Data-centre technicians need a pair of sliding rails that carry a 2U server in a 19 inch rack. They pull the server out into the aisle to work inside it, push it back, and sometimes lift it off and fit another. Two people lift the server on from the front and can't see the rail ends well. The rails go into the rack by hand, without tools, and must fit racks of different depths.

Drawn right out, the server must stay put when pushed or pulled. The control that lets it back in must never let it come off the rails. Cables need tying at the rear, on either side.

The rack follows EIA-310: 9.5 mm square holes in columns 465.1 mm apart, a 450 mm opening, and posts up to 2 mm thick. The chassis is 434 mm wide and about 650 mm long, with its weight near mid-length. Each side has four studs (4 mm neck, 7 mm head) at 0, 196, 340 and 521 mm. Its ears carry captive M5 screws 76.2 mm apart.

The rails work indoors, in dry air. The maker is a sheet-metal shop. It has no welding line, and it can't tumble long thin parts, so their edges stay as sheared.

| Target | Value |
|---|---|
| Volume | 100,000 kits a year |
| Server mass | up to 40 kg |
| Overload, right out | 1.5 times, no yielding |
| Pull-out | at least 600 mm |
| Gap between front and rear posts | 680 to 840 mm |
| Height | within 2U, 88.9 mm |
| Server offset accepted at entry | 3 mm up or down |
| Force to work any release | at most 30 N |
| Kit mass | at most 5.5 kg |

## Design

**Eight millimetres a side**

The opening less the chassis leaves (450 − 434)/2 = 8 mm on each side, and that governs the section. The pull-out governs the number of members. A two-member slide 640 mm long that keeps 200 mm of overlap opens only 440 mm, so I need three members. The middle one travels 290 mm and the inner one 380 mm, 670 mm together. Right out, 320 mm of the middle member is still in the outer, and 240 mm of the inner is still in the middle.

Three nested members on balls come to 11.6 mm, which won't pass an 8 mm gap. Thinner sheet and smaller balls would have to give up 3.6 mm. Instead I leave the outer member between the posts, behind their edges, and let only the middle and inner members through at the front. They take 7.7 mm and clear the post by 0.3 mm.

**The server hanging in the aisle**

With 40 kg on the pair, each slide carries 196 N. Right out, the weight hangs 344 mm ahead of the front bracket's face and 375 mm ahead of the first outer ball. The middle member sees about 75 Nm there. I estimate its section modulus at 670 mm³, which gives 112 MPa, or about 170 MPa at 1.5 times the load. Members in S355 yield at 355 MPa.

Sheet thickness is settled by mass. The five roll-formed strips of a slide weigh about 2 kg in 1.5 mm sheet, with 1.2 mm for the inner member. Going from 1.5 to 2 mm would add 0.6 kg a side and take the kit past 5.5 kg.

The balls are 3 mm outside and 2.5 mm inside, twenty to a row. I put ten at each end of the overlap, because the overhang loads the ends. The front outer group takes 196 × 660/263 = 490 N, or 49 N a ball on average. The cages' pockets are 0.1 mm smaller than the balls and hold them in the track when the inner member is away. A cage rolls half as far as its member, and a tab lanced from the web beneath it ends its travel.

**Holding on to the rack**

The bracket flanges go behind the posts, so a pull on the server presses the front flange against the post itself. Flanges in front would leave that pull to the latches. Each bracket is 88 mm high, with two coned pegs, 9 mm across, in the lowest and highest holes of the 2U. The pegs carry the weight. They are tapped M5, and the server's ears seat on the tips of the front ones and screw into them.

A hook through a third hole drops 2.2 mm over the post's face and has room for a 2.6 mm post. The rear hook's spring, in 0.6 mm wire, gives 6.6 N fitted and about 13 N with the hook lifted. On the front hook, with an arm of 30 mm to the spring, it would ask 49 N of a finger at the button's near end, 8 mm from the pivot. To keep to 30 N there, the lifted spring may give at most 30 × 8/30 = 8 N. So the front hook has its own spring in 0.5 mm wire, with 3 N fitted and 5.9 N lifted. The finger feels up to 22 N at the near end and 10 N at the button's middle, 17.5 mm from the pivot. Whether 3 N always closes the hook is to be tested.

For depth I could offer several rail lengths, or a clamped extension that needs a tool. I choose a channel that slides in a sleeve on the outer member's back and carries the rear bracket. It sets the flanges from 650 to 864 mm apart. At 650 mm the 8 mm rear pegs still pass inside a 660 mm gap. Fully drawn, 320 mm of channel stays in the sleeve. A rivet head in a slot stops both ends, and the latched posts hold the setting.

**Finding the rails blind**

The inner member stays on the server. Its keyholes drop over the four studs, and a spring leaf closes over one stud head. Its rear corners are cut from a half width of 17 mm to 13 mm, and two acetal funnels in the middle member's mouth lead it onto the balls.

Two things must stay forward for this. The middle member locks out on a sprung lever, whose lug drops between a catch and an out stop. The inner cage is held by an acetal hook until a rivet on the arriving inner member bends it aside.

**Two releases that can't be confused**

One two-way control would be simpler, but pushed the wrong way it could drop a server. I use two pawls facing each other, with a fixed lug caught between their tips. The front pawl stops the server going in, and the rear pawl stops it coming off. A blue tab's link moves only rearward and lifts only the front pawl. A white tab's link moves only forward and lifts only the rear one. Each tab needs about 17 N at full stroke, before friction: 8.3 N from the spring and 8.9 N from the pawl's ramp.

Pushing the server home lifts the middle lock by a nylon cam. On opening, the same cam's hump draws the middle member out first.

**How the shop makes them**

- **Members, sleeve and channel.** Each is one constant section, and the shop needs 200,000 of each a year. They are punched flat, roll formed, cut off, countersunk and zinc plated, which is enough for dry indoor air. This asks for holes clear of the bends and radii near one thickness.
- **Brackets, tabs and small plates.** These are stamped in S235. Pawls, hooks and catch plates are 2 mm C45, hardened; the lock plate and lever are case-hardened.
- **Cages and links.** They are too long to tumble, so their sheared edges must lie out of a finger's way. The links sit at least 2.3 mm below the inner member's lips, and the finger works a plastic tab. With the server off, the inner cage's rims and the members' lips can be touched, so their strip must be bought with rounded edges.
- **Tabs, button, nose, funnels and cage hook.** These are moulded in acetal, with a straight pull.
- **Pegs and rivets.** These are cold headed. Rivet tails are set flush in countersinks wherever something slides past.

Balls are bought in standard sizes. With no welding, plating comes first, and the pieces are then riveted or staked.

**Order of assembly**

1. Fit pegs, hooks and springs to the brackets, the softer springs at the front, and rivet the rear bracket to the channel.
2. Fit funnels and lock plate to the middle member, feed it over the greased inner cage, and bend its lanced stop. Then add the cage hook and lever.
3. Rivet the catch plate and sleeve to the outer member, feed it over its cage, bend its stop, and rivet on the front bracket.
4. Slide in the channel and set its stop rivet.
5. Feed in the middle member from the rear and close the end with the rear tab, which also stops that member.
6. Build up the inner member, cycle every latch, and pack with two straps and two cable brackets. The brackets hang on studs on either rear tab.

**Check against the brief**

| Target | Verdict |
|---|---|
| 100,000 a year | processes chosen for it; line rate to be tested |
| 40 kg server | middle member met, 112 MPa; whole kit to be load tested |
| 1.5 times, no yielding | middle member met, about 170 MPa; missed in the ball tracks, which dent locally; brackets and channel to be tested |
| 600 mm pull-out | met, 670 mm |
| Posts 680 to 840 mm | met, 660 to 864 mm |
| Within 2U | met, 88 mm |
| 3 mm offset at entry | estimated at about 4 mm; to be tested |
| Releases under 30 N | front button at most 22 N and tabs about 17 N, by calculation; rear hook, middle lock's lever, spring leaf and friction to be tested |
| Kit under 5.5 kg | estimated at 4.85 kg; to be weighed |

The ball tracks are soft steel under an estimated contact pressure of 1.3 to 1.5 GPa, so I expect the balls to bed in. Long strips warp when hardened, so I ask the buyer: may the tracks dent locally, at 40 kg already and deeper at 1.5 times the load?

One weak spot I can't accept. The out stops have no buffer: 40 kg arriving at 0.3 m/s puts an estimated 1.4 kN on each slide, and they give way at about 2.1 kN, which is reached at about 0.3 × 2.1/1.4 = 0.45 m/s. A faster pull could drop the server, so the need that it stay put when pulled is missed. Each out stop needs a buffer. Its stroke, its force and its place in so thin a slide have to be worked out for a hard pull by hand, and then tested. It may take some of the 70 mm of spare pull-out.

The rest stays open too. A 250 N sideways push on the drawn-out server just yields the tip of one middle-member lip, so that lip needs a stronger section. Closing harder than about 0.2 m/s bends the peg flanges by some tenths of a millimetre; they must be stiffened, or the closing blow buffered. With 0.3 mm left at the post, a chassis wider than 434.6 mm won't go in. I still have to ask the buyer for the widest chassis and the narrowest rack opening.

**Out stops**

The buffers aren't in the model that follows yet. They hold up its release: without them a server can fall.

design.py (build123d, millimetres) builds the pieces and their assembly, and ends with product, the parts list, where each made piece names the folder of its shop programs. Its other words: bodies: what moves as one, the first standing still; order: each copy with the way it comes from, and how far; show: about six seconds of the product at work; stands: false if it is held, hung or bolted down; mounted: what a wall, door or bench holds; beside: lies by the product; part_of: the larger machine; carries: the load of its use; yearly: how many are made in a year; spec: the ratings, loads, sizes and flows of such a product; tools: tool points with their payload. Part 1 of 2:

FILE: design.py
from math import asin, cos, degrees, radians, sin

from build123d import *


# In a slide, x runs back from the front bracket's face, y across the web from its middle, z toward the server.
# The right slide is the left one turned over; only brackets and rear tabs have a hand.

# Sheet
T, INNER_T, R = 1.5, 1.2, 1.2       # members and brackets, inner member, inside radius
LOCK_T, LOCK_R, LINK_T = 2, 1.6, 1  # pawls, lever, catch plate and rack latch; links
CAGE_T, CAGE_R = 0.35, 0.2
PLAY = 0.2

# Ball tracks; the balls are graded to set their play
BALL, TRACK_R, WRAP, LIP = 2.5, 1.27, 26, 40    # a track wraps its ball by WRAP where the sheet runs on, by LIP where it ends
OUTER_BALL, OUTER_TRACK_R, OUTER_LIP = 3, 1.52, 33
INNER_ROW, MIDDLE_Z, CAGE_ROOM = 18, 3.9, 0.6
SIN, COS = sin(radians(WRAP)), cos(radians(WRAP))
ARC, OUTER_ARC, CORNER = (r + T / 2 for r in (TRACK_R, OUTER_TRACK_R, R))     # radii of the sheets' middles
INNER_ARC, INNER_CORNER = (r + INNER_T / 2 for r in (TRACK_R, R))
LIP_H = (TRACK_R + INNER_T) * sin(radians(LIP))
OUTER_ROW = INNER_ROW + (ARC + OUTER_ARC) * COS
INNER_BALL_Z = T + CAGE_ROOM + LIP_H                                          # over the middle member's back
OUTER_BALL_Z = MIDDLE_Z + INNER_BALL_Z + (ARC + OUTER_ARC) * SIN
TRACK_Z = INNER_T / 2 + INNER_CORNER * (1 + SIN) + INNER_ARC * SIN            # over the inner member's back
SLIDE_T = MIDDLE_Z + INNER_BALL_Z + TRACK_Z
MIDDLE_FLAT = (INNER_BALL_Z - T / 2 - CORNER * (1 - SIN) - ARC * SIN) / COS
OUTER_FLAT = OUTER_BALL_Z - T / 2 - CORNER * (1 + SIN) - OUTER_ARC * SIN
INNER_WEB = INNER_ROW - (INNER_ARC + INNER_CORNER) * COS                      # half widths of the flat webs
MIDDLE_WEB = INNER_ROW + (ARC - CORNER) * COS - MIDDLE_FLAT * SIN
OUTER_WEB = OUTER_ROW + OUTER_ARC * COS - CORNER * (2 - COS)

# EIA-310 posts with square holes, and a 434 chassis. Brackets and outer members stay between the posts;
# only the middle and inner members and the rear tabs pass the opening
OPENING, COLUMNS, SQUARE, CHASSIS = 450, 465.1, 9.5, 434
U, U_HOLES = 44.45, (6.35, 22.225, 38.1)
POST_Z = SLIDE_T - (OPENING - CHASSIS) / 2
COLUMN_Z = POST_Z - (COLUMNS - OPENING) / 2

# Lengths and strokes
REAR, REAR_MIN, REAR_MAX = 663, 650, 864        # over the flanges: it goes in between posts 660 to 864 apart
DEPTH = (REAR_MIN - REAR, REAR_MAX - REAR)
FRONT, INNER_L = 25, 638
OUTER_END, MIDDLE_END = 647, 635                # short of the rear post; the rear tab carries their outline on
MIDDLE_STROKE, INNER_STROKE = 290, 380

# Rivets, and the studs of mouldings; their tails are set flush in countersinks
RIVET, RIVET_HEAD, RIVET_HEAD_H, SINK, FIT = 3, 5.5, 0.7, 0.6, 0.1
PIVOT, SHOULDER, SHOULDER_H, PIVOT_HEAD, PIVOT_HEAD_H = 4, 5, LOCK_T + PLAY, 7, 1
STOP_HEAD, STOP_HEAD_H = 6, 1.5
GRIP, STUD, DOWEL = 2 * T, 2.5, 2

# Brackets; the pegs point away from the slide, and the server's ears seat on them and are screwed into them
BRACKET_L, BRACKET_H, BRACKET_CUT, FLANGE_W, AXIS_Z = 62, 88, 14, 12, 28
POST_HOLES = [u * U + h - U + BRACKET_H / 2 - AXIS_Z for u in (0, 1) for h in U_HOLES]
PEG_Y, LATCH_Y, SCREW_Y = POST_HOLES[::5], POST_HOLES[2], (POST_HOLES[1], *POST_HOLES[3:5])
PEG, PEG_L, PEG_COLLAR, PEG_COLLAR_H, PEG_SHANK, PEG_TAIL, PEG_TAIL_H, PEG_THREAD = 7, 8, 9, 3, 6.5, 7.6, 0.6, 5
EAR, EAR_ROOM, SCREW_HOLE = 5.6, 6.2, 5.5       # round each peg the flange runs on flat, past the bend
RIVET_X, RIVET_Y, CHANNEL_RIVET_Y = (30, 54), 17.5, 15.5
FRAME_RIVETS, CHANNEL_RIVETS = ([(x, s * y) for x in RIVET_X for s in (1, -1)] for y in (RIVET_Y, CHANNEL_RIVET_Y))
RIB_X, RIB_Y, RIB_L, RIB_W, RIB_R, RIB_H = 22, 46, 16, 2, 0.8, 1

# Springs
SPRING_D, SPRING_WIRE, SPRING_L, SPRING_FREE, SPRING_COILS = 4.2, 0.5, 14, 17, 9
LATCH_SPRING_D, LATCH_SPRING_WIRE, LATCH_SPRING_L, LATCH_SPRING_FREE, LATCH_SPRING_COILS = 5, 0.6, 12, 15, 6
FRONT_SPRING_WIRE = 0.5             # the front hook's spring is softer, for a finger close to the pivot
SPIGOT_W, SPIGOT_L, LINK_SPIGOT_L, SEAT_GAP = 2.4, 2, 4, 0.15
SPRING_TILT = degrees(asin((T + LOCK_T + PLAY) / 2 / LATCH_SPRING_L))      # from a lever's plane to its plate's

# Rack latch: a hook that reaches through a hole of the post; its sizes count from its pivot
LATCH_X, LATCH_FOOT, LATCH_TOP, LATCH_LIFT, BOSS = RIVET_X[0], LATCH_Y - SQUARE / 2 + 0.3, 10, 5.5, 5.2
POST_T, TOOTH_H, TOOTH_LAND, TOOTH_RAMP = 2.6, 2.5, 1, 3.9      # room for the post
ARM_X, ARM_W, ARM_Y, NOTCH_L, NOTCH_W = -13, 4.5, 30, 13, 21
BUTTON_X, BUTTON_Y, BUTTON_L, BUTTON_W, BUTTON_H, BUTTON_STUDS = 3, 3, 19, 14, 1.8, (8, 14)

# Depth adjustment
SLEEVE_X, SLEEVE_END, SLEEVE_H, SLEEVE_D, SLEEVE_GAP = 64, REAR_MIN - BRACKET_L - 1, 50, 10, 20
SLEEVE_RIVETS = [(x, 0) for x in (71, 306, 440, 578)]
CHANNEL_X, CHANNEL_END, CHANNEL_LIP, DEPTH_STOP_X = 66, 639, 1.8, 94
CHANNEL_Z = -T - PLAY
TONGUE_X, TONGUE_END, SIGHT_X = 72, 128, 295

# Rear tab
TAB_END, TAB_H, BAND_END, BAND_HOLES, FOOT_END, FOOT_W = 705, 48, 682, [(674, 14.5), (674, -14.5)], 712, 4
TAB_RIVETS = [((MIDDLE_END + OUTER_END) / 2, s * RIVET_Y) for s in (1, -1)]
ARCH_W, ARCH_H, TAB_FEET = 20, 2.6, 42
HANG_X, HANG_PITCH, HANG_DROP = 696, 19, 5.5        # studs for the cable bracket

# Mouth of the middle member
LOCK_END, LOCK_W, BLOCK_L, LOCK_RIVETS = 52, 29.6, 8, [(31, 7), (47.5, 6.5)]       # the block is the lug that the pawls catch
GUIDE_X, GUIDE_L, GUIDE_Y, GUIDE_LEAD, GUIDE_HEEL = 39.5, 23, 18.8, 8, (1, 1.3)
GUIDE_FOOT_Y, GUIDE_FOOT_L, GUIDE_FOOT_W, GUIDE_FOOT_R = 14, 8, 4, 0.6
TRIP_Y, DETENT_Y, DETENT_W, DETENT_H, DETENT_HOOK, DETENT_LIFT = 3.1, -0.6, 2, 2, 1.8, 9
DETENT_X, DETENT_ROOT, DETENT_PAD, DETENT_RIVET, DETENT_DOWEL = 28, 34.5, (-9, 1), (31.2, -5.8), (31.2, -1)

# Cages and balls
CAGE_STEP, CAGE_NOTCH, CAGE_END, CAGE_Z, CAGE_TAB_W = 384, 421, 437, T + 0.05, 6
CAGE_SEAT, CAGE_RIM = 0.37, 0.4
CAGE_HOLES, CAGE_HOLE = [LOCK_END + 24 * i for i in range(1, 14) if i != 3], 3.5
STEP_SLOT, WEB_SLOT = (397, 9), (540, -2)
LANCE_L, LANCE_W, LANCE_SLOT, LANCE_RISE = 6, 8, 1.6, 20    # the cages' stops
CAGE_STOP = (CAGE_END + (INNER_STROKE + LANCE_W) / 2, -14.5)
OUTER_CAGE_X, OUTER_CAGE_L, OUTER_CAGE_Z = FRONT + 2 + MIDDLE_STROKE / 2, 316, T + 1
OUTER_STOP, PUSHER = (41, -3), (520, -7)
BALLS, BALL_PITCH, INNER_SPAN = 10, 5, 185  # each row has a group at either end of the members' overlap
INNER_BALLS, OUTER_BALLS = ([(x + 4 + end + BALL_PITCH * i, s * y) for s in (1, -1)
                             for end in (0, span - BALL_PITCH * (BALLS - 1)) for i in range(BALLS)]
                            for x, y, span in ((LOCK_END, INNER_ROW, INNER_SPAN), (OUTER_CAGE_X, OUTER_ROW, OUTER_CAGE_L - 8)))

# Middle lock; the lever's sizes count from its pivot
LEVER_X, LEVER_Y, LEVER_Z, LEVER_LIFT = 604, 7, T + PLAY / 2, 11
LEVER_TOP, LEVER_FOOT, LUG_X, LUG_END, LUG_GAP, LUG_FLAT, SEAT_X = 1, -3.5, 18, 26, 1, 2.2, 11.5
LUG_Y = LEVER_TOP + LOCK_R + LOCK_T
LUG_ROOM, LEVER_FLOAT = 0.5, 0.9    # each way: of the lug in its window, of the lever on its pivot
LEVER_FRONT, TIP_L, TIP_W, TIP_H, TIP_NOSE, TIP_STUDS = -27, 17, 7, 2.4, (5, -6.5), (4, 13)
CATCH_X, CATCH_Y = LEVER_X + LUG_END + LUG_GAP - MIDDLE_STROKE, LEVER_Y + LUG_Y - LOCK_T
CATCH_L, CATCH_W, STOP_H, CATCH_RIVETS = 30, 7, 5.5, [(-15, 0.5), (-24.5, 0.5)]

# Inner member, from its front end; the maker's own keyholes take studs with a neck of 4 and a head of 7
KEYHOLES, KEY_NECK, KEY_HEAD, KEY_L = (14, 210, 354, 535), 4.3, 7.6, 7.5
END_HOLES, END_HOLE, LEAD_L, LEAD_W = [(623, 9.5), (623, -9.5), (232, 0)], 3.5, 14, 26
NOSE_L, NOSE_W, NOSE_H, NOSE_DOWELS = 37, 29, 2.1, [(5, 9), (5, -9)]
NOSE_SLOT, NOSE_HOLE = 3, 3.4       # one dowel locates the nose; the other has a slot, the rivet an ISO 273 medium hole
INNER_X = LOCK_END - BLOCK_L - NOSE_L                                         # the inner member, pushed home
LOCK_X = LOCK_END - BLOCK_L / 2 - INNER_X + INNER_STROKE
PAWL_X, PAWL_Y, PAWL_REACH, PAWL_DROP, PAWL_ARM, PAWL_LIFT, PAWL_RAMP = 27, -7.6, 22, 7.5, 2, 10, 40
PAWL_PIVOTS = [(LOCK_X + s * PAWL_X, PAWL_Y) for s in (-1, 1)]
LINK_Y, LINK_W, LINK_Z, LINK_STROKE, SPRING_Y, FINGER_R, FINGER_Y = 10.8, 7.4, INNER_T + PLAY / 2, 2.2, 4.7, 2, 2.8
LINK_GUIDES = [(x, LINK_Y) for x in (76, 197, 310, LOCK_X)]
PIVOTS = [*PAWL_PIVOTS, *LINK_GUIDES, (LOCK_X, -TRIP_Y)]                      # the last one trips the cage detent
SPRING_X = PAWL_X + PAWL_ARM
JOGGLE_X, JOGGLE = LOCK_X + 14, 20      # of the disconnect link
BLUE_X, BLUE_L, BLUE_W, BLUE_H, WHITE_X, WHITE_L, WHITE_W, WHITE_H, TAB_STUDS = 40, 21, 11, 2, 126, 33, 9, 1.1, (5, 16)
LEAF_T, LEAF_W, LEAF_X, LEAF_ROOT, LEAF_END, LEAF_LIFT, LEAF_FREE = 0.8, 12, 165, 181, 222, 4, 2
LEAF_RIVETS = [(169, 0), (177, 0), (31.5, 0)]                                 # the last one holds the nose
CAM_X, CAM_Y, CAM_L, CAM_W, CAM_H, CAM_HUMP, CAM_STUDS = 560, 2.3, 31, 11.4, 2, (17, 1), (5, 20)
LABEL_X, LABEL_L, LABEL_W, LABEL_T = 469, 56, 24, 0.1

# Loose pieces
STRAP_L, STRAP_W, STRAP_T, STRAP_HEAD, STRAP_HEAD_L = 94, 16, 1, 23, 11
CLIP_L, CLIP_W, CLIP_H, WING_L, WING_W = 42, 14, 2, 32, 21

OVER = Rot(180, 0, 0)
LEFT = Pos(-8, 145, AXIS_Z) * Rot(90, 0, 0)
RIGHT = Pos(0, 0, AXIS_Z) * Rot(-90, 0, 0)
SLIDES, HANDS = (LEFT, RIGHT), (1, -1, -1, 1)       # of the brackets: front left and right, rear left and right
INNERS = (Pos(20, -80, 0), Pos(29, -143, TRACK_Z + LIP_H) * OVER)


def outline(*corners, r=0.8):
    """A face from corners (x, y) or (x, y, radius)."""
    clockwise = sum(a[0] * b[1] - a[1] * b[0] for a, b in zip(corners, corners[1:] + corners[:1])) < 0
    with BuildSketch() as face:
        Polygon([c[:2] for c in corners[::-1 if clockwise else 1]], align=None)
        for x, y, radius in [(*c, r)[:3] for c in corners]:
            if radius:
                fillet(face.vertices().sort_by_distance((x, y, 0))[0], radius)
    return face.sketch


def both_sides(*corners):
    """Corners on the +y side, and their mirror images."""
    return [*corners, *[(x, -y, *r) for x, y, *r in reversed(corners)]]


def spigot(x, y, turn, length=SPIGOT_L):
    """Corners, anticlockwise, of the tongue that centres a spring."""
    c, s = cos(radians(turn)), sin(radians(turn))
    return [(x + u * c - v * s, y + u * s + v * c, r) for u, v, r in both_sides((0, -SPIGOT_W / 2, 0.3), (length, -SPIGOT_W / 2, 0.8))]


def spring_window():
    """The window in which a latch spring lies, from its lever at the origin to its seat along +x."""
    seat, half = LATCH_SPRING_L + SEAT_GAP, LATCH_SPRING_D / 2 + 0.5
    return outline((-1, -half), (-1, half), (seat, half, 0.3), *spigot(seat, 0, 180), (seat, -half, 0.3))


def centreline(t, start, way, flat, *bends):
    """Of sheet that lies on y = 0: a flat from start, then (degrees up, inside radius, flat) for each bend."""
    with BuildLine() as line:
        edge = Line((start, t / 2), (start + way * flat, t / 2))
        for angle, radius, length in bends:
            if angle:
                edge = JernArc(edge @ 1, edge % 1, radius + t / 2, way * angle)
            if length:
                edge = Line(edge @ 1, edge @ 1 + (edge % 1) * length)
    return line.wire()


def strip(t, *path):
    with BuildSketch() as section:
        trace(centreline(t, *path), line_width=t)
    return section.sketch


def channel(t, x0, x1, web, *bends):
    """A length of symmetric section."""
    with BuildPart() as part:
        with BuildSketch(Plane.YZ.offset(x0)):
            add(strip(t, 0, 1, web, *bends))
            mirror(about=Plane.YZ)
        extrude(amount=x1 - x0)
    return part.part


def flange(t, plane, span, edge, way, *bends):
    """A flange on a plate's edge: along x (Plane.YZ) or along y (Plane.XZ), over span."""
    with BuildPart() as part:
        with BuildSketch(plane.offset(sum(plane.z_dir) * sum(span) / 2)):
            add(strip(t, edge - way * t, way, t, *bends))
        extrude(amount=abs(span[1] - span[0]) / 2, both=True)
    return part.part


def emboss(top, h, z):
    """The room of an emboss pressed down from the face at z."""
    with BuildPart() as part:
        with BuildSketch(Plane.XY.offset(z - h)):
            add(top)
        extrude(amount=h, taper=-45)
    return part.part


def countersink(points, shank, top=None, depth=SINK):
    """Holes through the piece in hand, sunk from its underside or from the face at top."""
    with Locations([Pos(x, y, top) if top else Pos(x, y) * OVER for x, y in points]):
        CounterSinkHole((shank + FIT) / 2, shank / 2 + depth, LOCK_T, 90)


def lance(root, is_set):
    """A tab in the web in hand, pointing to +y. It is punched free on three sides, and bent up in a die once the cage is in."""
    rise = LANCE_RISE if is_set else 0
    with Locations(root):
        Box(LANCE_W + 2 * LANCE_SLOT, LANCE_L + LANCE_SLOT, T, align=(Align.CENTER, Align.MIN, Align.MIN), mode=Mode.SUBTRACT)
    add(Pos(*root) * flange(T, Plane.YZ, (-LANCE_W / 2, LANCE_W / 2), 0, 1, (rise, R, LANCE_L - radians(rise) * CORNER)))


def make_outer_member(is_set=True):
    with BuildPart() as part:
        add(channel(T, FRONT, OUTER_END, OUTER_WEB, (90, R, OUTER_FLAT), (-WRAP, R, 0), (WRAP + OUTER_LIP, OUTER_TRACK_R, 0)))
        with BuildSketch():
            with Locations(FRAME_RIVETS + SLEEVE_RIVETS):
                Circle((RIVET + FIT) / 2)
            with Locations((DEPTH_STOP_X, 0)):              # way in for the depth stop
                Circle(STOP_HEAD / 2 + 1)
        extrude(amount=T, mode=Mode.SUBTRACT)
        countersink([*TAB_RIVETS, *[(CATCH_X + x, CATCH_Y + y) for x, y in CATCH_RIVETS]], RIVET)
        lance(OUTER_STOP, is_set)
    return part.part


def make_middle_member(is_set=True):
    swing = LUG_Y - LEVER_TOP - 0.5 + LUG_END * sin(radians(LEVER_LIFT))      # the lug's window stops the lever both ways
    half = (LUG_END - LUG_X) / 2 + LUG_ROOM                                   # its ends bear the lug, and are relieved for its corners
    with BuildPart() as part:
        add(channel(T, FRONT, MIDDLE_END, MIDDLE_WEB, (90 - WRAP, R, MIDDLE_FLAT), (2 * WRAP, TRACK_R, 0),
                    (-WRAP - OUTER_LIP, OUTER_TRACK_R, 0)))
        with BuildSketch():
            with Locations([(GUIDE_X, s * GUIDE_FOOT_Y) for s in (1, -1)]):
                RectangleRounded(GUIDE_FOOT_L + FIT, GUIDE_FOOT_W + FIT, GUIDE_FOOT_R)
            with Locations(DETENT_DOWEL):
                Circle((DOWEL + FIT) / 2)
            with Locations(STEP_SLOT):
                SlotOverall(9, 4)
            with Locations(WEB_SLOT):
                SlotOverall(17, 3)
            with Locations((LEVER_X, LEVER_Y)):
                with Locations(Pos(SEAT_X, LEVER_FOOT) * Rot(0, 0, -90)):
                    add(spring_window())
                with Locations(Pos((LUG_X + LUG_END) / 2, LUG_Y) * Rot(0, 0, 90)):
                    add(outline(*both_sides((-swing, half, 0.6), (1, half), (1, half - 2), (0, half - 2, 0))))
        extrude(amount=T, mode=Mode.SUBTRACT)
        countersink([*LOCK_RIVETS, DETENT_RIVET], RIVET)
        countersink([PUSHER], RIVET, top=T)                 # its head brings back an outer cage that has crept
        countersink([(LEVER_X, LEVER_Y)], PIVOT, depth=SINK + T - INNER_T)
        lance(CAGE_STOP, is_set)
    return part.part


def make_inner_member():
    section = (INNER_WEB, (90 + WRAP, R, 0), (-WRAP - LIP, TRACK_R, 0))
    line = centreline(INNER_T, 0, 1, *section, (0, 0, 0.3))
    with BuildPart() as lead:                               # the rear corners are cut aslant, round the tracks to the lips
        for u in (LEAD_W / 2 / line.length, *[1 - (1 - INNER_WEB / line.length) * i / 8 for i in range(8, -1, -1)]):
            (y, z, _), (dy, dz, _) = line @ u, line % u
            cut = LEAD_L * (u * line.length - LEAD_W / 2) / (line.length - LEAD_W / 2)
            with BuildSketch(Plane((INNER_L + 1, y, z), x_dir=(1, 0, 0), z_dir=(0, dy, dz))):
                Rectangle(cut + 1, INNER_T + 0.6, align=(Align.MAX, Align.CENTER))
        loft(ruled=True)
        mirror(about=Plane.XZ)
    with BuildPart() as part:
        add(channel(INNER_T, 0, INNER_L, *section))
        add(lead.part, mode=Mode.SUBTRACT)
        with BuildSketch():
            with Locations([(x + KEY_L / 2, 0) for x in KEYHOLES]):
                SlotCenterToCenter(KEY_L, KEY_NECK)
                with Locations((KEY_L / 2, 0)):
                    Circle(KEY_HEAD / 2)
            with Locations(NOSE_DOWELS[0]):
                Circle((DOWEL + FIT) / 2)
            with Locations(NOSE_DOWELS[1]):
                SlotOverall(NOSE_SLOT, DOWEL + FIT, rotation=90)
            with Locations([(LOCK_X + s * (SPRING_X + SPRING_L / 2), SPRING_Y) for s in (-1, 1)]):
                RectangleRounded(SPRING_L + 2 * LINK_STROKE + 1, SPRING_D + 0.5, 0.8)
            with Locations((LOCK_X - 6, -11)):              # sight slot over the pawls' tips
                SlotOverall(30, 3)
            with Locations(END_HOLES):
                Circle(END_HOLE / 2)
        extrude(amount=INNER_T, mode=Mode.SUBTRACT)
        countersink(PIVOTS, PIVOT)
        countersink(LEAF_RIVETS, RIVET)
        countersink([(CAM_X + x, CAM_Y) for x in CAM_STUDS], STUD)
    return part.part


def make_sleeve():
    corner = T + R
    with BuildPart() as part:
        add(channel(T, SLEEVE_X, SLEEVE_END, SLEEVE_H / 2 - corner, (90, R, SLEEVE_D - 2 * corner),
                    (90, R, (SLEEVE_H - SLEEVE_GAP) / 2 - corner)))
        with BuildSketch(), Locations((DEPTH_STOP_X + sum(DEPTH) / 2, 0)):
            SlotOverall(REAR_MAX - REAR_MIN + STOP_HEAD, STOP_HEAD + 2 * PLAY)
        extrude(amount=T, mode=Mode.SUBTRACT)
        countersink(SLEEVE_RIVETS, RIVET, top=T)
    return part.part

def make_adjusting_channel():
    corner = T + R
    with BuildPart() as part:
        add(channel(T, CHANNEL_X, CHANNEL_END, SLEEVE_H / 2 + CHANNEL_Z - corner,
                    (90, R, SLEEVE_D + 2 * CHANNEL_Z - 2 * corner), (90, R, CHANNEL_LIP)))
        with BuildSketch():                                 # the tongue carries the depth stop
            add(outline(*both_sides((TONGUE_X, 7, 4), (TONGUE_END, 7), (TONGUE_END, 5), (TONGUE_X + 2, 5, 2))))
            with Locations([(REAR - x, y) for x, y in CHANNEL_RIVETS]):
                Circle((RIVET + FIT) / 2)
            with Locations((REAR - RIVET_X[1], 0)):
                Circle(STOP_HEAD / 2)
            with Locations((CHANNEL_END, 0)):               # room for the rack latch
                RectangleRounded(2 * NOTCH_L, NOTCH_W, 3)
            with Locations((SIGHT_X, 0)):
                SlotOverall(9, 5)
        extrude(amount=T, mode=Mode.SUBTRACT)
        countersink([(DEPTH_STOP_X, 0)], RIVET, top=T)
    return part.part

def make_bracket(hand, front):
    """The flange lies behind the post, so that the post itself takes the pull of the server. hand is 1 where +y is up."""
    def handed(*corners):
        return outline(*[(x, hand * y, *r) for x, y, *r in corners])

    low, high, root = -AXIS_Z, BRACKET_H - AXIS_Z, T + R
    start, end = PEG_Y[0] + EAR + T, PEG_Y[1] - EAR - T     # of the bend
    column = COLUMN_Z - (-T if front else CHANNEL_Z)
    latch_top = LATCH_TOP + LATCH_X * sin(radians(LATCH_LIFT))
    windows = [(LATCH_FOOT, latch_top, 0.8), *[(y - SCREW_HOLE / 2, y + SCREW_HOLE / 2, SCREW_HOLE / 2 - FIT) for y in SCREW_Y]]
    with BuildSketch() as rib, Locations((RIB_X, hand * RIB_Y)):
        RectangleRounded(RIB_W, RIB_L, RIB_R)
    with BuildPart() as part:
        with BuildSketch():
            add(handed((root, start, 0), (EAR_ROOM, start), (EAR_ROOM, low), (BRACKET_L, low, 2), (BRACKET_L, high - BRACKET_CUT, 12),
                       (BRACKET_L - BRACKET_CUT, high, 12), (EAR_ROOM, high), (EAR_ROOM, end), (root, end, 0)))
            with Locations((LATCH_X + ARM_X, hand * ARM_Y)):
                add(spring_window(), mode=Mode.SUBTRACT)
            if front:
                with Locations((RIVET_X[1], 0)):
                    Circle(END_HOLE / 2, mode=Mode.SUBTRACT)
                with Locations((BUTTON_X + sum(BUTTON_STUDS) / 2, hand * (BUTTON_Y + 1))):
                    RectangleRounded(12, 8, 1.5, mode=Mode.SUBTRACT)
        extrude(amount=T)
        add(flange(T, Plane.XZ, (hand * start, hand * end), root, -1, (-90, R, T)))
        with BuildSketch(Plane.YZ):
            ears = [(low, -FLANGE_W, 1.5), (low, column + EAR, 3), (start - T, column + EAR, 3), (start - T, -R - 1, 0.6), (start, -R - 1, 0.6), (start, -R, 0)]
            add(outline(*[(hand * y, *rest) for y, *rest in ears + [(low + high - y, *rest) for y, *rest in reversed(ears)]]))
            with Locations([(hand * y, column) for y in PEG_Y]):
                Circle((PEG_SHANK + FIT) / 2, mode=Mode.SUBTRACT)
        extrude(amount=T)
        for y0, y1, radius in windows:                      # through the bend: for the latch, and for securing bolts
            with BuildSketch(Plane.YZ), Locations((hand * (y0 + y1) / 2, column - SCREW_HOLE / 2)):
                RectangleRounded(y1 - y0, FLANGE_W, radius, align=(Align.CENTER, Align.MIN))
            extrude(amount=root, mode=Mode.SUBTRACT)
            with BuildSketch(), Locations((root, hand * (y0 + y1) / 2)):
                RectangleRounded(2 * T, y1 - y0, 0.8)
            extrude(amount=T, mode=Mode.SUBTRACT)
        add(emboss(rib.sketch, RIB_H, 0))
        add(emboss(rib.sketch, RIB_H, T), mode=Mode.SUBTRACT)
        countersink(FRAME_RIVETS if front else CHANNEL_RIVETS, RIVET, top=None if front else T)
        countersink([(LATCH_X, 0)], PIVOT, top=T, depth=SINK + T - INNER_T)
    return part.part


def make_rack_latch():
    """The pivot lies below the tooth, so that a pull draws it shut; the nose ends short of the pegs' tips."""
    tooth, tip, heel = -LATCH_X - POST_T, LATCH_FOOT - TOOTH_H, T + R + 0.5 - LATCH_X
    nose = tooth - TOOTH_LAND - TOOTH_RAMP
    with BuildPart() as part:
        with BuildSketch():
            add(outline((nose, LATCH_TOP, 1.5), (nose, tip + TOOTH_RAMP), (tooth - TOOTH_LAND, tip), (tooth, tip, 0.3), (tooth, LATCH_FOOT, 0.5),
                        (heel, LATCH_FOOT), (heel + 2, -1.5, 2), (-BOSS, -BOSS, 4), (BOSS, -BOSS, 4.5), (BOSS, BOSS, 4.5), (ARM_X, LATCH_TOP, 2),
                        *spigot(ARM_X, ARM_Y, 0), (ARM_X, ARM_Y + 3), (ARM_X - ARM_W, ARM_Y + 3, 2), (ARM_X - ARM_W, LATCH_TOP, 2)))
            Circle((SHOULDER + PLAY) / 2, mode=Mode.SUBTRACT)
            with Locations([(BUTTON_X + x - LATCH_X, BUTTON_Y) for x in BUTTON_STUDS]):
                Circle((STUD + FIT) / 2, mode=Mode.SUBTRACT)
        extrude(amount=LOCK_T)
    return part.part


def make_rear_tab(hand):
    """Its feet lift it into the rack's opening, and its front edge stops the middle member."""
    wide, edge, bow = OUTER_END + 2, TAB_H / 2 - T - R, 2 * CORNER * sin(radians(45))
    slope = (ARCH_H - 2 * CORNER + bow) / sin(radians(45))
    foot = (TAB_FEET - ARCH_W) / 2 - bow - slope * cos(radians(45))
    with BuildPart() as part:
        with BuildSketch():
            add(outline(*[(x, hand * y, *r) for x, y, *r in (
                (MIDDLE_END, -ARCH_W / 2, 0), (OUTER_END, -ARCH_W / 2, 0), (OUTER_END, 1 - ARCH_W / 2), (wide, 1 - ARCH_W / 2), (wide, -edge, 0),
                (TAB_END, -edge, 0), (TAB_END, TAB_H / 2, 2), (BAND_END + 2, TAB_H / 2), (BAND_END + 2, edge - 1), (BAND_END, edge - 1),
                (BAND_END, edge, 0), (wide, edge, 0), (wide, ARCH_W / 2 - 1), (OUTER_END, ARCH_W / 2 - 1), (OUTER_END, ARCH_W / 2, 0),
                (MIDDLE_END, ARCH_W / 2, 0))]))
        extrude(amount=T)
        for s, end in ((hand, BAND_END), (-hand, TAB_END)):
            add(flange(T, Plane.YZ, (MIDDLE_END, OUTER_END), s * ARCH_W / 2, s, (-45, R, slope), (45, R, foot)))
            add(flange(T, Plane.YZ, (wide, end), s * edge, s, (90, R, FOOT_W)))
        with BuildSketch(Plane.XZ.offset(hand * (TAB_H - T) / 2)):      # the lower flange's tongue
            top = T + R + FOOT_W
            add(outline((TAB_END, top - 3.5, 0), (FOOT_END, top - 3.5, 1.5), (FOOT_END, top, 1.5), (TAB_END, top, 0)))
        extrude(amount=T / 2, both=True)
        with BuildSketch():
            with Locations(TAB_RIVETS):
                Circle((RIVET + FIT) / 2)
            with Locations(BAND_HOLES):
                Circle(END_HOLE / 2)
        extrude(amount=ARCH_H, both=True, mode=Mode.SUBTRACT)
        countersink([(HANG_X, hand * (HANG_DROP + s * HANG_PITCH / 2)) for s in (1, -1)], PIVOT, depth=SINK + T - INNER_T)
    return part.part


def cage(x0, x1, balls, d, z):
    """Its pockets are smaller than the balls, and keep them in the outer of their two tracks."""
    row, pocket = balls[0][1], (d - FIT) / 2
    with BuildPart() as part:
        add(channel(CAGE_T, x0, x1, row - CAGE_SEAT - CAGE_T - CAGE_R, (90, CAGE_R, z + pocket + CAGE_RIM - CAGE_T - CAGE_R)))
        with BuildSketch(Plane.XZ), Locations([(x, z) for x, y in balls if y > 0]):
            Circle(pocket)
        extrude(amount=row, both=True, mode=Mode.SUBTRACT)
    return part.part


def make_inner_cage():
    root, span = LOCK_END + CAGE_T + CAGE_R, (DETENT_Y + PLAY, DETENT_Y + PLAY + CAGE_TAB_W)
    with BuildPart() as part:
        add(cage(LOCK_END, CAGE_END, INNER_BALLS, BALL, INNER_BALL_Z - CAGE_Z))
        with BuildSketch():                                 # the steps clear the lock lever and its spring
            add(outline((CAGE_END + 1, -9.5, 0), (CAGE_END + 1, 20, 0), (CAGE_STEP, 20, 0), (CAGE_STEP, -0.5), (CAGE_NOTCH, -0.5), (CAGE_NOTCH, -9.5)))
            with Locations([(x, 0) for x in CAGE_HOLES]):
                Circle(CAGE_HOLE / 2)
            with Locations((LOCK_END, sum(span) / 2)):
                RectangleRounded(2 * (root + CAGE_T - LOCK_END), CAGE_TAB_W + 2, 0.3)
        extrude(amount=2 * BALL, mode=Mode.SUBTRACT)
        add(flange(CAGE_T, Plane.XZ, span, root, -1, (90, CAGE_R, 0.8)))      # the detent holds this tab
    return part.part


def make_outer_cage():
    end, stop = OUTER_CAGE_X + OUTER_CAGE_L, PUSHER[0] - STOP_HEAD / 2 - MIDDLE_STROKE / 2 - 1
    side, step = CATCH_Y + CATCH_W + 0.5, CATCH_Y - STOP_H - 0.6
    with BuildPart() as part:
        add(cage(OUTER_CAGE_X, end, OUTER_BALLS, OUTER_BALL, OUTER_BALL_Z - OUTER_CAGE_Z))
        with BuildSketch():                                 # the notches' ends meet the catch plate, the pusher and the lanced stop
            add(outline((end + 1, -12, 0), (end + 1, side, 0), (CATCH_X - CATCH_L, side, 0.5), (CATCH_X - CATCH_L, step), (stop, step), (stop, -12)))
            with Locations((OUTER_CAGE_X, 0)):
                RectangleRounded(2 * (OUTER_STOP[0] + (LANCE_W + MIDDLE_STROKE) / 2 - OUTER_CAGE_X), LANCE_L + 3, 1)
        extrude(amount=CAGE_T, mode=Mode.SUBTRACT)
    return part.part


def make_lock_plate():
    half, block, (low, high) = LOCK_W / 2, LOCK_END - BLOCK_L, DETENT_PAD
    edge = half - T - R
    with BuildPart() as part:
        with BuildSketch():
            add(outline((FRONT, 3.3 - half, 2), (FRONT + 6, -half, 2), (LOCK_END, -half), (LOCK_END, low - PLAY), (DETENT_X - PLAY, low - PLAY),
                        (DETENT_X - PLAY, high + 0.6), (LOCK_END, high + 0.6), (LOCK_END, edge, 0), (block, edge, 0), (block, edge - 1),
                        (block - 2, edge - 1), (block - 2, half), (FRONT + 6, half, 2), (FRONT, half - 3.3, 2)))
        extrude(amount=T)
        add(flange(T, Plane.YZ, (block, LOCK_END), edge, 1, (90, R, SLIDE_T - MIDDLE_Z - INNER_T - 0.3 - 2 * T - R)))
        countersink(LOCK_RIVETS, RIVET, top=T)
    return part.part


def make_catch_plate():
    """The lever's lug climbs the ramp and drops between the catch and the out stop, which it can't pass even when lifted."""
    stop, neck = LUG_X - LUG_END - LUG_GAP, LOCK_T + 0.6
    with BuildPart() as part:
        with BuildSketch():
            add(outline((0, 0, 0.3), (CATCH_L / 2, 0, 3), (CATCH_L, 3.5), (CATCH_L, CATCH_W), (-CATCH_L, CATCH_W), (-CATCH_L, -STOP_H),
                        (stop, -STOP_H), (stop, neck, 0.5), (0, neck, 0.5)))
        extrude(amount=LOCK_T)
        countersink(CATCH_RIVETS, RIVET, top=LOCK_T, depth=SINK + LOCK_T - T)
    return part.part


def make_lock_lever():
    """It floats on its pivot until its lug bears on the middle member's web, which takes the blow of the server."""
    with BuildPart() as part:
        with BuildSketch():
            add(outline((LEVER_FRONT, -TIP_W / 2, 2), (-7, -TIP_W / 2, 2), (-3, -BOSS, 4), (3, -BOSS, 4), (7, LEVER_FOOT, 2),
                        *spigot(SEAT_X, LEVER_FOOT, -90), (LUG_END, LEVER_FOOT, 1), (LUG_END, LEVER_TOP, 0), (LUG_X - 4, LEVER_TOP, 3),
                        (3, BOSS, 4), (-3, BOSS, 4), (-7, TIP_W / 2, 2), (LEVER_FRONT, TIP_W / 2, 2)))
            SlotOverall(SHOULDER + 2 * LEVER_FLOAT, SHOULDER + PLAY, mode=Mode.SUBTRACT)
        extrude(amount=LOCK_T)
        add(flange(LOCK_T, Plane.YZ, (LUG_X, LUG_END), LEVER_TOP, 1, (-90, LOCK_R, LUG_FLAT)))
        countersink([(LEVER_FRONT + x, 0) for x in TIP_STUDS], STUD)
    return part.part


def make_pawl():
    """A link's finger slides up the ramp of its tail, and so lifts its tip."""
    y, c, s = SPRING_Y - PAWL_Y, cos(radians(PAWL_RAMP)), sin(radians(PAWL_RAMP))
    touch = (-PAWL_ARM - SPRING_L - FINGER_R + FINGER_R * s, FINGER_Y - FINGER_R * c)
    foot, top = [(touch[0] + d * c, touch[1] + d * s) for d in (-1.7, 6)]
    with BuildPart() as part:
        with BuildSketch():
            add(outline((-1, -BOSS, 4), (4, -BOSS, 3), (PAWL_REACH - 3, -PAWL_DROP, 2), (PAWL_REACH, -PAWL_DROP, 0.4), (PAWL_REACH, -2.5),
                        (PAWL_ARM, 6.5, 2), (PAWL_ARM, y + 2), (-PAWL_ARM, y + 2, 0.4), *spigot(-PAWL_ARM, y, 180), (-PAWL_ARM, top[1], 1.5),
                        (*top, 2), foot, (foot[0], -2.2)))
            Circle((SHOULDER + PLAY) / 2, mode=Mode.SUBTRACT)
        extrude(amount=LOCK_T)
    return part.part


def link(way, start, end, tab):
    """It slides one way only, 1 rearward or -1 forward; its finger works one pawl and seats that pawl's spring."""
    seat, foot, top, tip = LOCK_X - way * (SPRING_X + SPRING_L), LINK_Y - LINK_W / 2, LINK_Y + LINK_W / 2, PAWL_Y + FINGER_Y - FINGER_R
    back = seat - way * (2 * FINGER_R + PLAY)
    finger = [(back, foot), (back, tip, FINGER_R), (seat, tip, FINGER_R), *spigot(seat, SPRING_Y, 90 - 90 * way, LINK_SPIGOT_L)[::way], (seat, foot, 0.3)]
    with BuildPart() as part:
        with BuildSketch():
            add(outline((start, top), (start, foot), *finger[::way], (end, foot), (end, top)))
            with Locations([(x - way * LINK_STROKE / 2, y) for x, y in LINK_GUIDES]):
                SlotOverall(SHOULDER + LINK_STROKE, SHOULDER + PLAY, mode=Mode.SUBTRACT)
        extrude(amount=LINK_T)
        countersink([(tab + x, LINK_Y) for x in TAB_STUDS], STUD)
    return part.part


def make_release_link():
    """The blue tab pushes it back: it lifts the front pawl, and the server can go in."""
    return link(1, BLUE_X + 1, LOCK_X + 7, BLUE_X)


def make_disconnect_link():     # it lies on the release link
    """The white tab pulls it forward: it lifts the rear pawl, and the server can come off.
    Behind the release link it is joggled down to the web, so that its spigot keeps the spring clear of the lock plate."""
    flat = link(-1, LINK_GUIDES[0][0] - 7, LOCK_X + SPRING_X + SPRING_L + 7, WHITE_X)
    bends, c, s = 2 * R + LINK_T, cos(radians(JOGGLE)), sin(radians(JOGGLE))
    slope = (LINK_T - bends * (1 - c)) / s
    front = split(flat, Plane.YZ.offset(JOGGLE_X), Keep.BOTTOM)
    rear = split(flat, Plane.YZ.offset(JOGGLE_X + bends * s + slope * c), Keep.TOP)
    with BuildPart() as part:
        add([front, Pos(0, 0, -LINK_T) * rear])
        add(flange(LINK_T, Plane.XZ, (LINK_Y - LINK_W / 2, LINK_Y + LINK_W / 2), JOGGLE_X, 1, (-JOGGLE, R, slope), (JOGGLE, R, LINK_T)))
    return part.part


def make_locking_leaf():
    """Its hole drops over the head of a chassis stud, which pulls on it; its low arch presses it on the web."""
    radius, rise, flat = 4 * LEAF_T, 5, 5
    run = LEAF_END - LEAF_ROOT - flat
    fall = degrees(asin((flat + 0.3) * sin(radians(rise)) / run))
    with BuildPart() as part:
        with BuildSketch():
            add(outline(*both_sides((LEAF_X, LEAF_W / 2, 2), (LEAF_ROOT, LEAF_W / 2, 0))))
        extrude(amount=LEAF_T)
        add(flange(LEAF_T, Plane.XZ, (-LEAF_W / 2, LEAF_W / 2), LEAF_ROOT, 1, (rise, radius, flat), (-rise - fall, radius, run), (25, radius, 2.5)))
        with BuildSketch():
            with Locations((KEYHOLES[1], 0)):
                Circle(KEY_HEAD / 2)
            with Locations(LEAF_RIVETS[:2]):
                Circle((RIVET + FIT) / 2)
        extrude(amount=3 * LEAF_T, mode=Mode.SUBTRACT)
    return part.part


def stepped(*steps):
    """A round shape from (diameter, z from, z to), or with a second diameter at z to."""
    with BuildPart() as part:
        for d, z0, z1, *cone in steps:
            with Locations((0, 0, z0)):
                if cone:
                    Cone(d / 2, cone[0] / 2, z1 - z0, align=(Align.CENTER, Align.CENTER, Align.MIN))
                else:
                    Cylinder(d / 2, z1 - z0, align=(Align.CENTER, Align.CENTER, Align.MIN))
    return part.part


def tail(shank, grip, is_set):
    """A shank under z = 0: set flush in its countersink, or straight with the same volume."""
    if is_set:
        return (shank, -grip, 0), (shank + 2 * SINK, -grip, SINK - grip, shank)
    return (shank, -grip - SINK ** 2 * (2 * shank + 4 * SINK / 3) / shank ** 2, 0),


def moulding(face, h, studs=(), sheet=0, is_set=True, grips=()):
    """A drafted pad with grooves for a finger; its studs are heat staked in the sheet under it."""
    with BuildPart() as part:
        with BuildSketch():
            add(face)
        extrude(amount=h)
        draft(part.faces().filter_by(Plane.XY, reverse=True), Plane.XY, 2)
        for x in studs:
            with Locations((x, 0)):
                add(stepped(*tail(STUD, sheet, is_set)))
        for x in grips:
            with BuildSketch(Plane.XY.offset(h)), Locations((x, -1)):
                SlotOverall(5, 1.5, rotation=90)
            extrude(amount=-0.3, taper=10, mode=Mode.SUBTRACT)
    return part.part


def make_blue_tab(is_set=True):
    top = LINK_W / 2
    return moulding(outline((0, top), (0, top - BLUE_W, 2), (BLUE_L - 4, top - BLUE_W, 3), (BLUE_L, -3, 3), (BLUE_L, top), r=1.5),
                    BLUE_H, TAB_STUDS, LINK_T, is_set, range(4, 17, 3))


def make_white_tab(is_set=True):
    top = LINK_W / 2
    return moulding(outline((0, top), (0, top - WHITE_W), (WHITE_L, top - WHITE_W), (WHITE_L, top), r=1.5),
                    WHITE_H, TAB_STUDS, LINK_T, is_set, range(9, 31, 3))


def make_lever_tip(is_set=True):
    """Its nose rides on the release cam."""
    (x, y), half = TIP_NOSE, TIP_W / 2
    return moulding(outline((0, half), (0, -half, 1), (x - 2.5, -half, 0.5), (x - 1.4, y, 1.5), (x + 1.4, y, 1.5), (x + 2.5, -half, 0.5),
                            (TIP_L, -half), (TIP_L, half), r=2), TIP_H, TIP_STUDS, LOCK_T, is_set, (10, 13))


def make_release_cam(is_set=True):
    """Its ramp lifts the lock lever. Its hump hooks on the lever's nose, and draws the middle member out first."""
    (x, h), half = CAM_HUMP, CAM_W / 2
    return moulding(outline((0, half), (0, -half), (x, -half, 0.3), (x + h, -half - h), (x + 4, -half - h, 2), (CAM_L, -1.5), (CAM_L, 1.5),
                            (CAM_L - 8, half, 3)), CAM_H, CAM_STUDS, INNER_T, is_set)

def make_nose():
    with BuildSketch() as face:
        add(outline(*both_sides((0, NOSE_W / 2, 1.5), (NOSE_L, NOSE_W / 2, 0.3))))
        with Locations((KEYHOLES[0] + KEY_L / 2, 0)):
            SlotCenterToCenter(KEY_L, KEY_HEAD + 0.4, mode=Mode.SUBTRACT)
    with BuildPart() as part:
        add(moulding(face.sketch, NOSE_H))
        with BuildSketch(), Locations(NOSE_DOWELS):
            Circle(DOWEL / 2)
        extrude(amount=-1)
        with Locations((*LEAF_RIVETS[2], NOSE_H)):
            CounterBoreHole(NOSE_HOLE / 2, RIVET_HEAD / 2 + PLAY, NOSE_H - LEAF_T)
    return part.part

def make_latch_button(is_set=True):
    """Its boss reaches through the bracket to the rack latch; a finger lifts it by its two ribs."""
    boss, head, head_h = T + PLAY, STUD + 1.5, 0.8
    with BuildPart() as part:
        add(moulding(outline(*both_sides((0, BUTTON_W / 2), (BUTTON_L, BUTTON_W / 2)), r=1.5), BUTTON_H))
        with BuildSketch(Plane.XY.offset(BUTTON_H)), Locations([(BUTTON_L / 2, y) for y in (-4.5, 4.5)]):
            SlotOverall(BUTTON_L - 4, 1.5)
        extrude(amount=1.2, taper=5)
        with BuildSketch(), Locations((sum(BUTTON_STUDS) / 2, 0)):
            SlotCenterToCenter(BUTTON_STUDS[1] - BUTTON_STUDS[0], head)
        extrude(amount=-boss, taper=2)
        with Locations([(x, 0, -boss) for x in BUTTON_STUDS]):
            add(stepped((STUD, -LOCK_T, 0), (head, -LOCK_T - head_h, -LOCK_T)) if is_set else stepped((STUD, -LOCK_T - head_h * (head / STUD) ** 2, 0)))
    return part.part


def make_cage_detent():
    """Its square hook holds the inner cage forward until the server is in: then a rivet of the inner member bends it aside."""
    hook, end, tip, back = LOCK_END + CAGE_T + CAGE_R, LOCK_END + 6, DETENT_Y + DETENT_HOOK, DETENT_Y - DETENT_W
    ridge = LOCK_END - BLOCK_L / 2 - 1.5
    with BuildPart() as part:
        with BuildSketch(Plane.XY.offset(-CAGE_ROOM)):
            add(outline((DETENT_X, DETENT_PAD[0]), (DETENT_ROOT, DETENT_PAD[0]), (DETENT_ROOT, DETENT_PAD[1]), (DETENT_X, DETENT_PAD[1])))
        extrude(amount=T)
        with BuildSketch():
            add(outline((DETENT_X + 1, back), (end, back, 0.5), (end, DETENT_Y, 0.5), (LOCK_END - 0.5, DETENT_Y, 0.2), (LOCK_END - 0.5, tip, 0.3),
                        (ridge, tip, 2), (ridge - 4, DETENT_Y, 2), (DETENT_X + 1, DETENT_Y)))
        extrude(amount=DETENT_H)
        with BuildSketch():
            add(outline((hook, back + 0.5, 0), (end - 1, back + 0.5, 0), (end - 1, DETENT_Y, 0), (hook + 1.2, tip), (hook, tip, 0.2)))
        extrude(amount=T - CAGE_ROOM)
        with BuildSketch(Plane.XY.offset(-CAGE_ROOM)), Locations(DETENT_DOWEL):
            Circle(DOWEL / 2)
        extrude(amount=PLAY - T)
        countersink([DETENT_RIVET], RIVET, top=T - CAGE_ROOM)
    return part.part


def make_mouth_guide():
    """A funnel that ends in a rib like a row of balls. y rises from the middle member's web, z runs inward; the lock plate holds its foot."""
    end, z, ledge = GUIDE_L / 2, INNER_BALL_Z - T, CAGE_ROOM - 0.15
    with BuildPart() as part:
        with BuildSketch(Plane.YZ):
            add(outline((GUIDE_HEEL[0], 0), (4.6, 0), (4.6, 1.5), (z + 0.85, 1.5), (z + 0.25, 1.9), (z - 0.25, 1.9), (z - 0.85, 1.5),
                        (ledge, 2.55), (0, 2.55), (0, GUIDE_HEEL[1]), r=0))
        extrude(amount=end, both=True)
        with BuildSketch(Plane.XZ):
            Polygon((end, 0.8), (end, 3), (end - GUIDE_LEAD, 3), align=None)
            mirror(about=Plane.YZ)
        extrude(amount=5, both=True, mode=Mode.SUBTRACT)
        with Locations((0, 0, 2)):
            Box(GUIDE_FOOT_L, ledge, GUIDE_Y - LOCK_W / 2 - FIT - 2, align=(Align.CENTER, Align.MIN, Align.MIN))
        with BuildSketch(Plane.XZ), Locations((0, GUIDE_Y - GUIDE_FOOT_Y)):
            RectangleRounded(GUIDE_FOOT_L, GUIDE_FOOT_W, GUIDE_FOOT_R)
        extrude(amount=T - FIT)
    return part.part


def make_label():
    with BuildPart() as part:
        with BuildSketch():
            RectangleRounded(LABEL_L, LABEL_W, 2)
        extrude(amount=LABEL_T)
    return part.part


def make_strap():
    with BuildPart() as part:
        with BuildSketch():
            add(outline(*both_sides((0, STRAP_HEAD / 2), (STRAP_HEAD_L, STRAP_HEAD / 2), (STRAP_HEAD_L + 3, STRAP_W / 2),
                                    (STRAP_L - 2 * STRAP_T, STRAP_W / 2, 0)), r=2))
            with Locations((STRAP_HEAD_L / 2, 0)):
                SlotOverall(STRAP_W + 0.5, 3, rotation=90, mode=Mode.SUBTRACT)
        extrude(amount=STRAP_T)
        add(flange(STRAP_T, Plane.XZ, (-STRAP_W / 2, STRAP_W / 2), STRAP_L - 2 * STRAP_T, 1, (180, STRAP_T, STRAP_L - 5)))
    return part.part


def make_cable_bracket():
    """Its keyholes hang on the studs of either rear tab; a strap goes through the slots of its wing."""
    with BuildPart() as part:
        with BuildSketch():
            Rectangle(CLIP_W, CLIP_L)
            with GridLocations(0, HANG_PITCH, 1, 2):
                Circle(PIVOT_HEAD / 2 + PLAY, mode=Mode.SUBTRACT)
                SlotCenterToCenter(2 * HANG_DROP, SHOULDER + PLAY, rotation=90, mode=Mode.SUBTRACT)
        extrude(amount=T)
        add(flange(T, Plane.XZ, (-CLIP_L / 2, CLIP_L / 2), -CLIP_W / 2, -1, (90, R, CLIP_H)))
        add(flange(T, Plane.XZ, (CLIP_L / 2 - WING_L, CLIP_L / 2), CLIP_W / 2, 1, (90, R, CLIP_H), (-90, R, WING_W)))
        fillet(part.faces().sort_by(Axis.X)[-1].edges().filter_by(Axis.Z), 3)
        with BuildSketch(), Locations((CLIP_W / 2 + 2 * R + T + WING_W / 2, (CLIP_L - WING_L) / 2)), GridLocations(7, 0, 2, 1):
            SlotOverall(STRAP_W + 3, 3, rotation=90)
        extrude(amount=CLIP_W, mode=Mode.SUBTRACT)
    return part.part


def make_peg(is_set=True):
    """Its cone centres it in a 9.5 square hole; it is tapped M5."""
    ring = PEG_TAIL_H * (PEG_TAIL ** 2 - PEG_THREAD ** 2) / (PEG_SHANK ** 2 - PEG_THREAD ** 2)
    with BuildPart() as part:
        add(stepped((PEG_COLLAR, 0, PEG_COLLAR_H), (PEG_COLLAR, PEG_COLLAR_H, PEG_L, PEG), (PEG_SHANK, -T, 0),
                    (PEG_TAIL, -T - PEG_TAIL_H, -T) if is_set else (PEG_SHANK, -T - ring, -T)))
        Hole(PEG_THREAD / 2)
    return part.part


def make_shoulder_rivet(is_set=True):
    return stepped((SHOULDER, 0, SHOULDER_H), (PIVOT_HEAD, SHOULDER_H, SHOULDER_H + PIVOT_HEAD_H), *tail(PIVOT, INNER_T, is_set))


def make_stop_rivet(is_set=True):
    return stepped((STOP_HEAD, 0, STOP_HEAD_H), *tail(RIVET, T, is_set))


def make_rivet(is_set=True, grip=GRIP):
    return stepped((RIVET_HEAD, 0, RIVET_HEAD_H), *tail(RIVET, grip, is_set))


def make_leaf_rivet(is_set=True):
    return make_rivet(is_set, INNER_T + LEAF_T)


def make_flush_rivet(is_set=True):
    return stepped((RIVET, -SINK, 0, RIVET + 2 * SINK), *tail(RIVET, GRIP, is_set))


def make_spring(d=SPRING_D, wire=SPRING_WIRE, length=SPRING_L):
    with BuildPart() as part:
        with BuildSketch():
            Circle(d / 2)
            Circle(d / 2 - wire, mode=Mode.SUBTRACT)
        extrude(amount=length)
    return part.part


def make_latch_spring():
    return make_spring(LATCH_SPRING_D, LATCH_SPRING_WIRE, LATCH_SPRING_L)


def make_front_latch_spring():
    return make_spring(LATCH_SPRING_D, FRONT_SPRING_WIRE, LATCH_SPRING_L)


def make_ball(d=OUTER_BALL):
    with BuildPart() as part:
        Sphere(d / 2)
    return part.part


MIDDLES = [s * Pos(0, 0, MIDDLE_Z) for s in SLIDES]
LEVERS = [m * Pos(LEVER_X, LEVER_Y, LEVER_Z) for m in MIDDLES]
TABS = [s * Pos(0, 0, T + ARCH_H) for s in SLIDES]
BRACKETS = [s * end for end in (Pos(0, 0, -T), Pos(REAR, 0, CHANNEL_Z) * Rot(0, 0, 180)) for s in SLIDES]
LATCHES = [b * Pos(LATCH_X, 0, -SHOULDER_H / 2) for b in BRACKETS]
LATCH_SPRINGS = [*[v * Pos(ARM_X + SEAT_GAP, h * ARM_Y) * Rot(0, 90 - SPRING_TILT, 0) for v, h in zip(LATCHES, HANDS)],
                 *[v * Pos(SEAT_X, LEVER_FOOT - SEAT_GAP, LOCK_T / 2) * Rot(90 + SPRING_TILT, 0, 0) for v in LEVERS]]
SPRINGS = [i * Pos(LOCK_X + s * SPRING_X, SPRING_Y, LINK_Z + LOCK_T / 2) * Rot(0, s * 90, 0) for s in (-1, 1) for i in INNERS]

if __name__ == "__main__":
    outer, middle, inner, sleeve, adjusting = make_outer_member(), make_middle_member(), make_inner_member(), make_sleeve(), make_adjusting_channel()
    inner_cage, outer_cage, ball, small_ball = make_inner_cage(), make_outer_cage(), make_ball(), make_ball(BALL)
    spring, latch_spring, front_latch_spring = make_spring(), make_latch_spring(), make_front_latch_spring()
    latch, button, peg, guide, detent = make_rack_latch(), make_latch_button(), make_peg(), make_mouth_guide(), make_cage_detent()
    lock_plate, catch, lever, tip, pawl = make_lock_plate(), make_catch_plate(), make_lock_lever(), make_lever_tip(), make_pawl()
    release, disconnect, leaf, blue, white = make_release_link(), make_disconnect_link(), make_locking_leaf(), make_blue_tab(), make_white_tab()
    nose, cam, label, strap, cable_bracket = make_nose(), make_release_cam(), make_label(), make_strap(), make_cable_bracket()
    pivot, stop, rivet, leaf_rivet, flush_rivet = make_shoulder_rivet(), make_stop_rivet(), make_rivet(), make_leaf_rivet(), make_flush_rivet()
    # Odd copies belong to the left side, even ones to the right.
    assembly = Compound(children=[
        *[s * outer for s in SLIDES],  # Outer member
        *[s * OVER * sleeve for s in SLIDES],  # Sleeve
        *[s * Pos(CATCH_X, CATCH_Y, T) * catch for s in SLIDES],  # Catch plate
        *[s * Pos(0, 0, CHANNEL_Z) * OVER * adjusting for s in SLIDES],  # Adjusting channel
        BRACKETS[0] * make_bracket(1, True),  # Front bracket left-1
        BRACKETS[1] * make_bracket(-1, True),  # Front bracket right-1
        BRACKETS[2] * make_bracket(-1, False),  # Rear bracket left-1
        BRACKETS[3] * make_bracket(1, False),  # Rear bracket right-1
        *[s * Pos(x, h * y, COLUMN_Z) * Rot(0, turn, 0) * peg for x, turn in ((0, -90), (REAR, 90)) for y in PEG_Y
          for s, h in zip(SLIDES, HANDS)],  # Peg
        *[v * Rot(90 - 90 * h, 0, 0) * Pos(0, 0, -LOCK_T / 2) * latch for v, h in zip(LATCHES, HANDS)],  # Rack latch
        *[b * Pos(BUTTON_X, h * BUTTON_Y, T + PLAY / 2) * button for b, h in zip(BRACKETS[:2], HANDS)],  # Latch button
        *[b * Pos(LATCH_X, 0) * OVER * pivot for b in BRACKETS],  # Shoulder rivet
        TABS[0] * make_rear_tab(1),  # Rear tab left-1
        TABS[1] * make_rear_tab(-1),  # Rear tab right-1
        *[t * Pos(HANG_X, h * (HANG_DROP + s * HANG_PITCH / 2), T) * pivot for s in (1, -1) for t, h in zip(TABS, HANDS)],  # Shoulder rivet
        *[s * Pos(x, y, T) * rivet for x, y in FRAME_RIVETS + SLEEVE_RIVETS for s in SLIDES],  # Rivet
        *[b * Pos(x, y, -T) * OVER * rivet for x, y in CHANNEL_RIVETS for b in BRACKETS[2:]],  # Rivet
        *[s * Pos(x, y, GRIP) * rivet for x, y in TAB_RIVETS for s in SLIDES],  # Rivet
        *[s * Pos(CATCH_X + x, CATCH_Y + y, GRIP) * flush_rivet for x, y in CATCH_RIVETS for s in SLIDES],  # Flush rivet
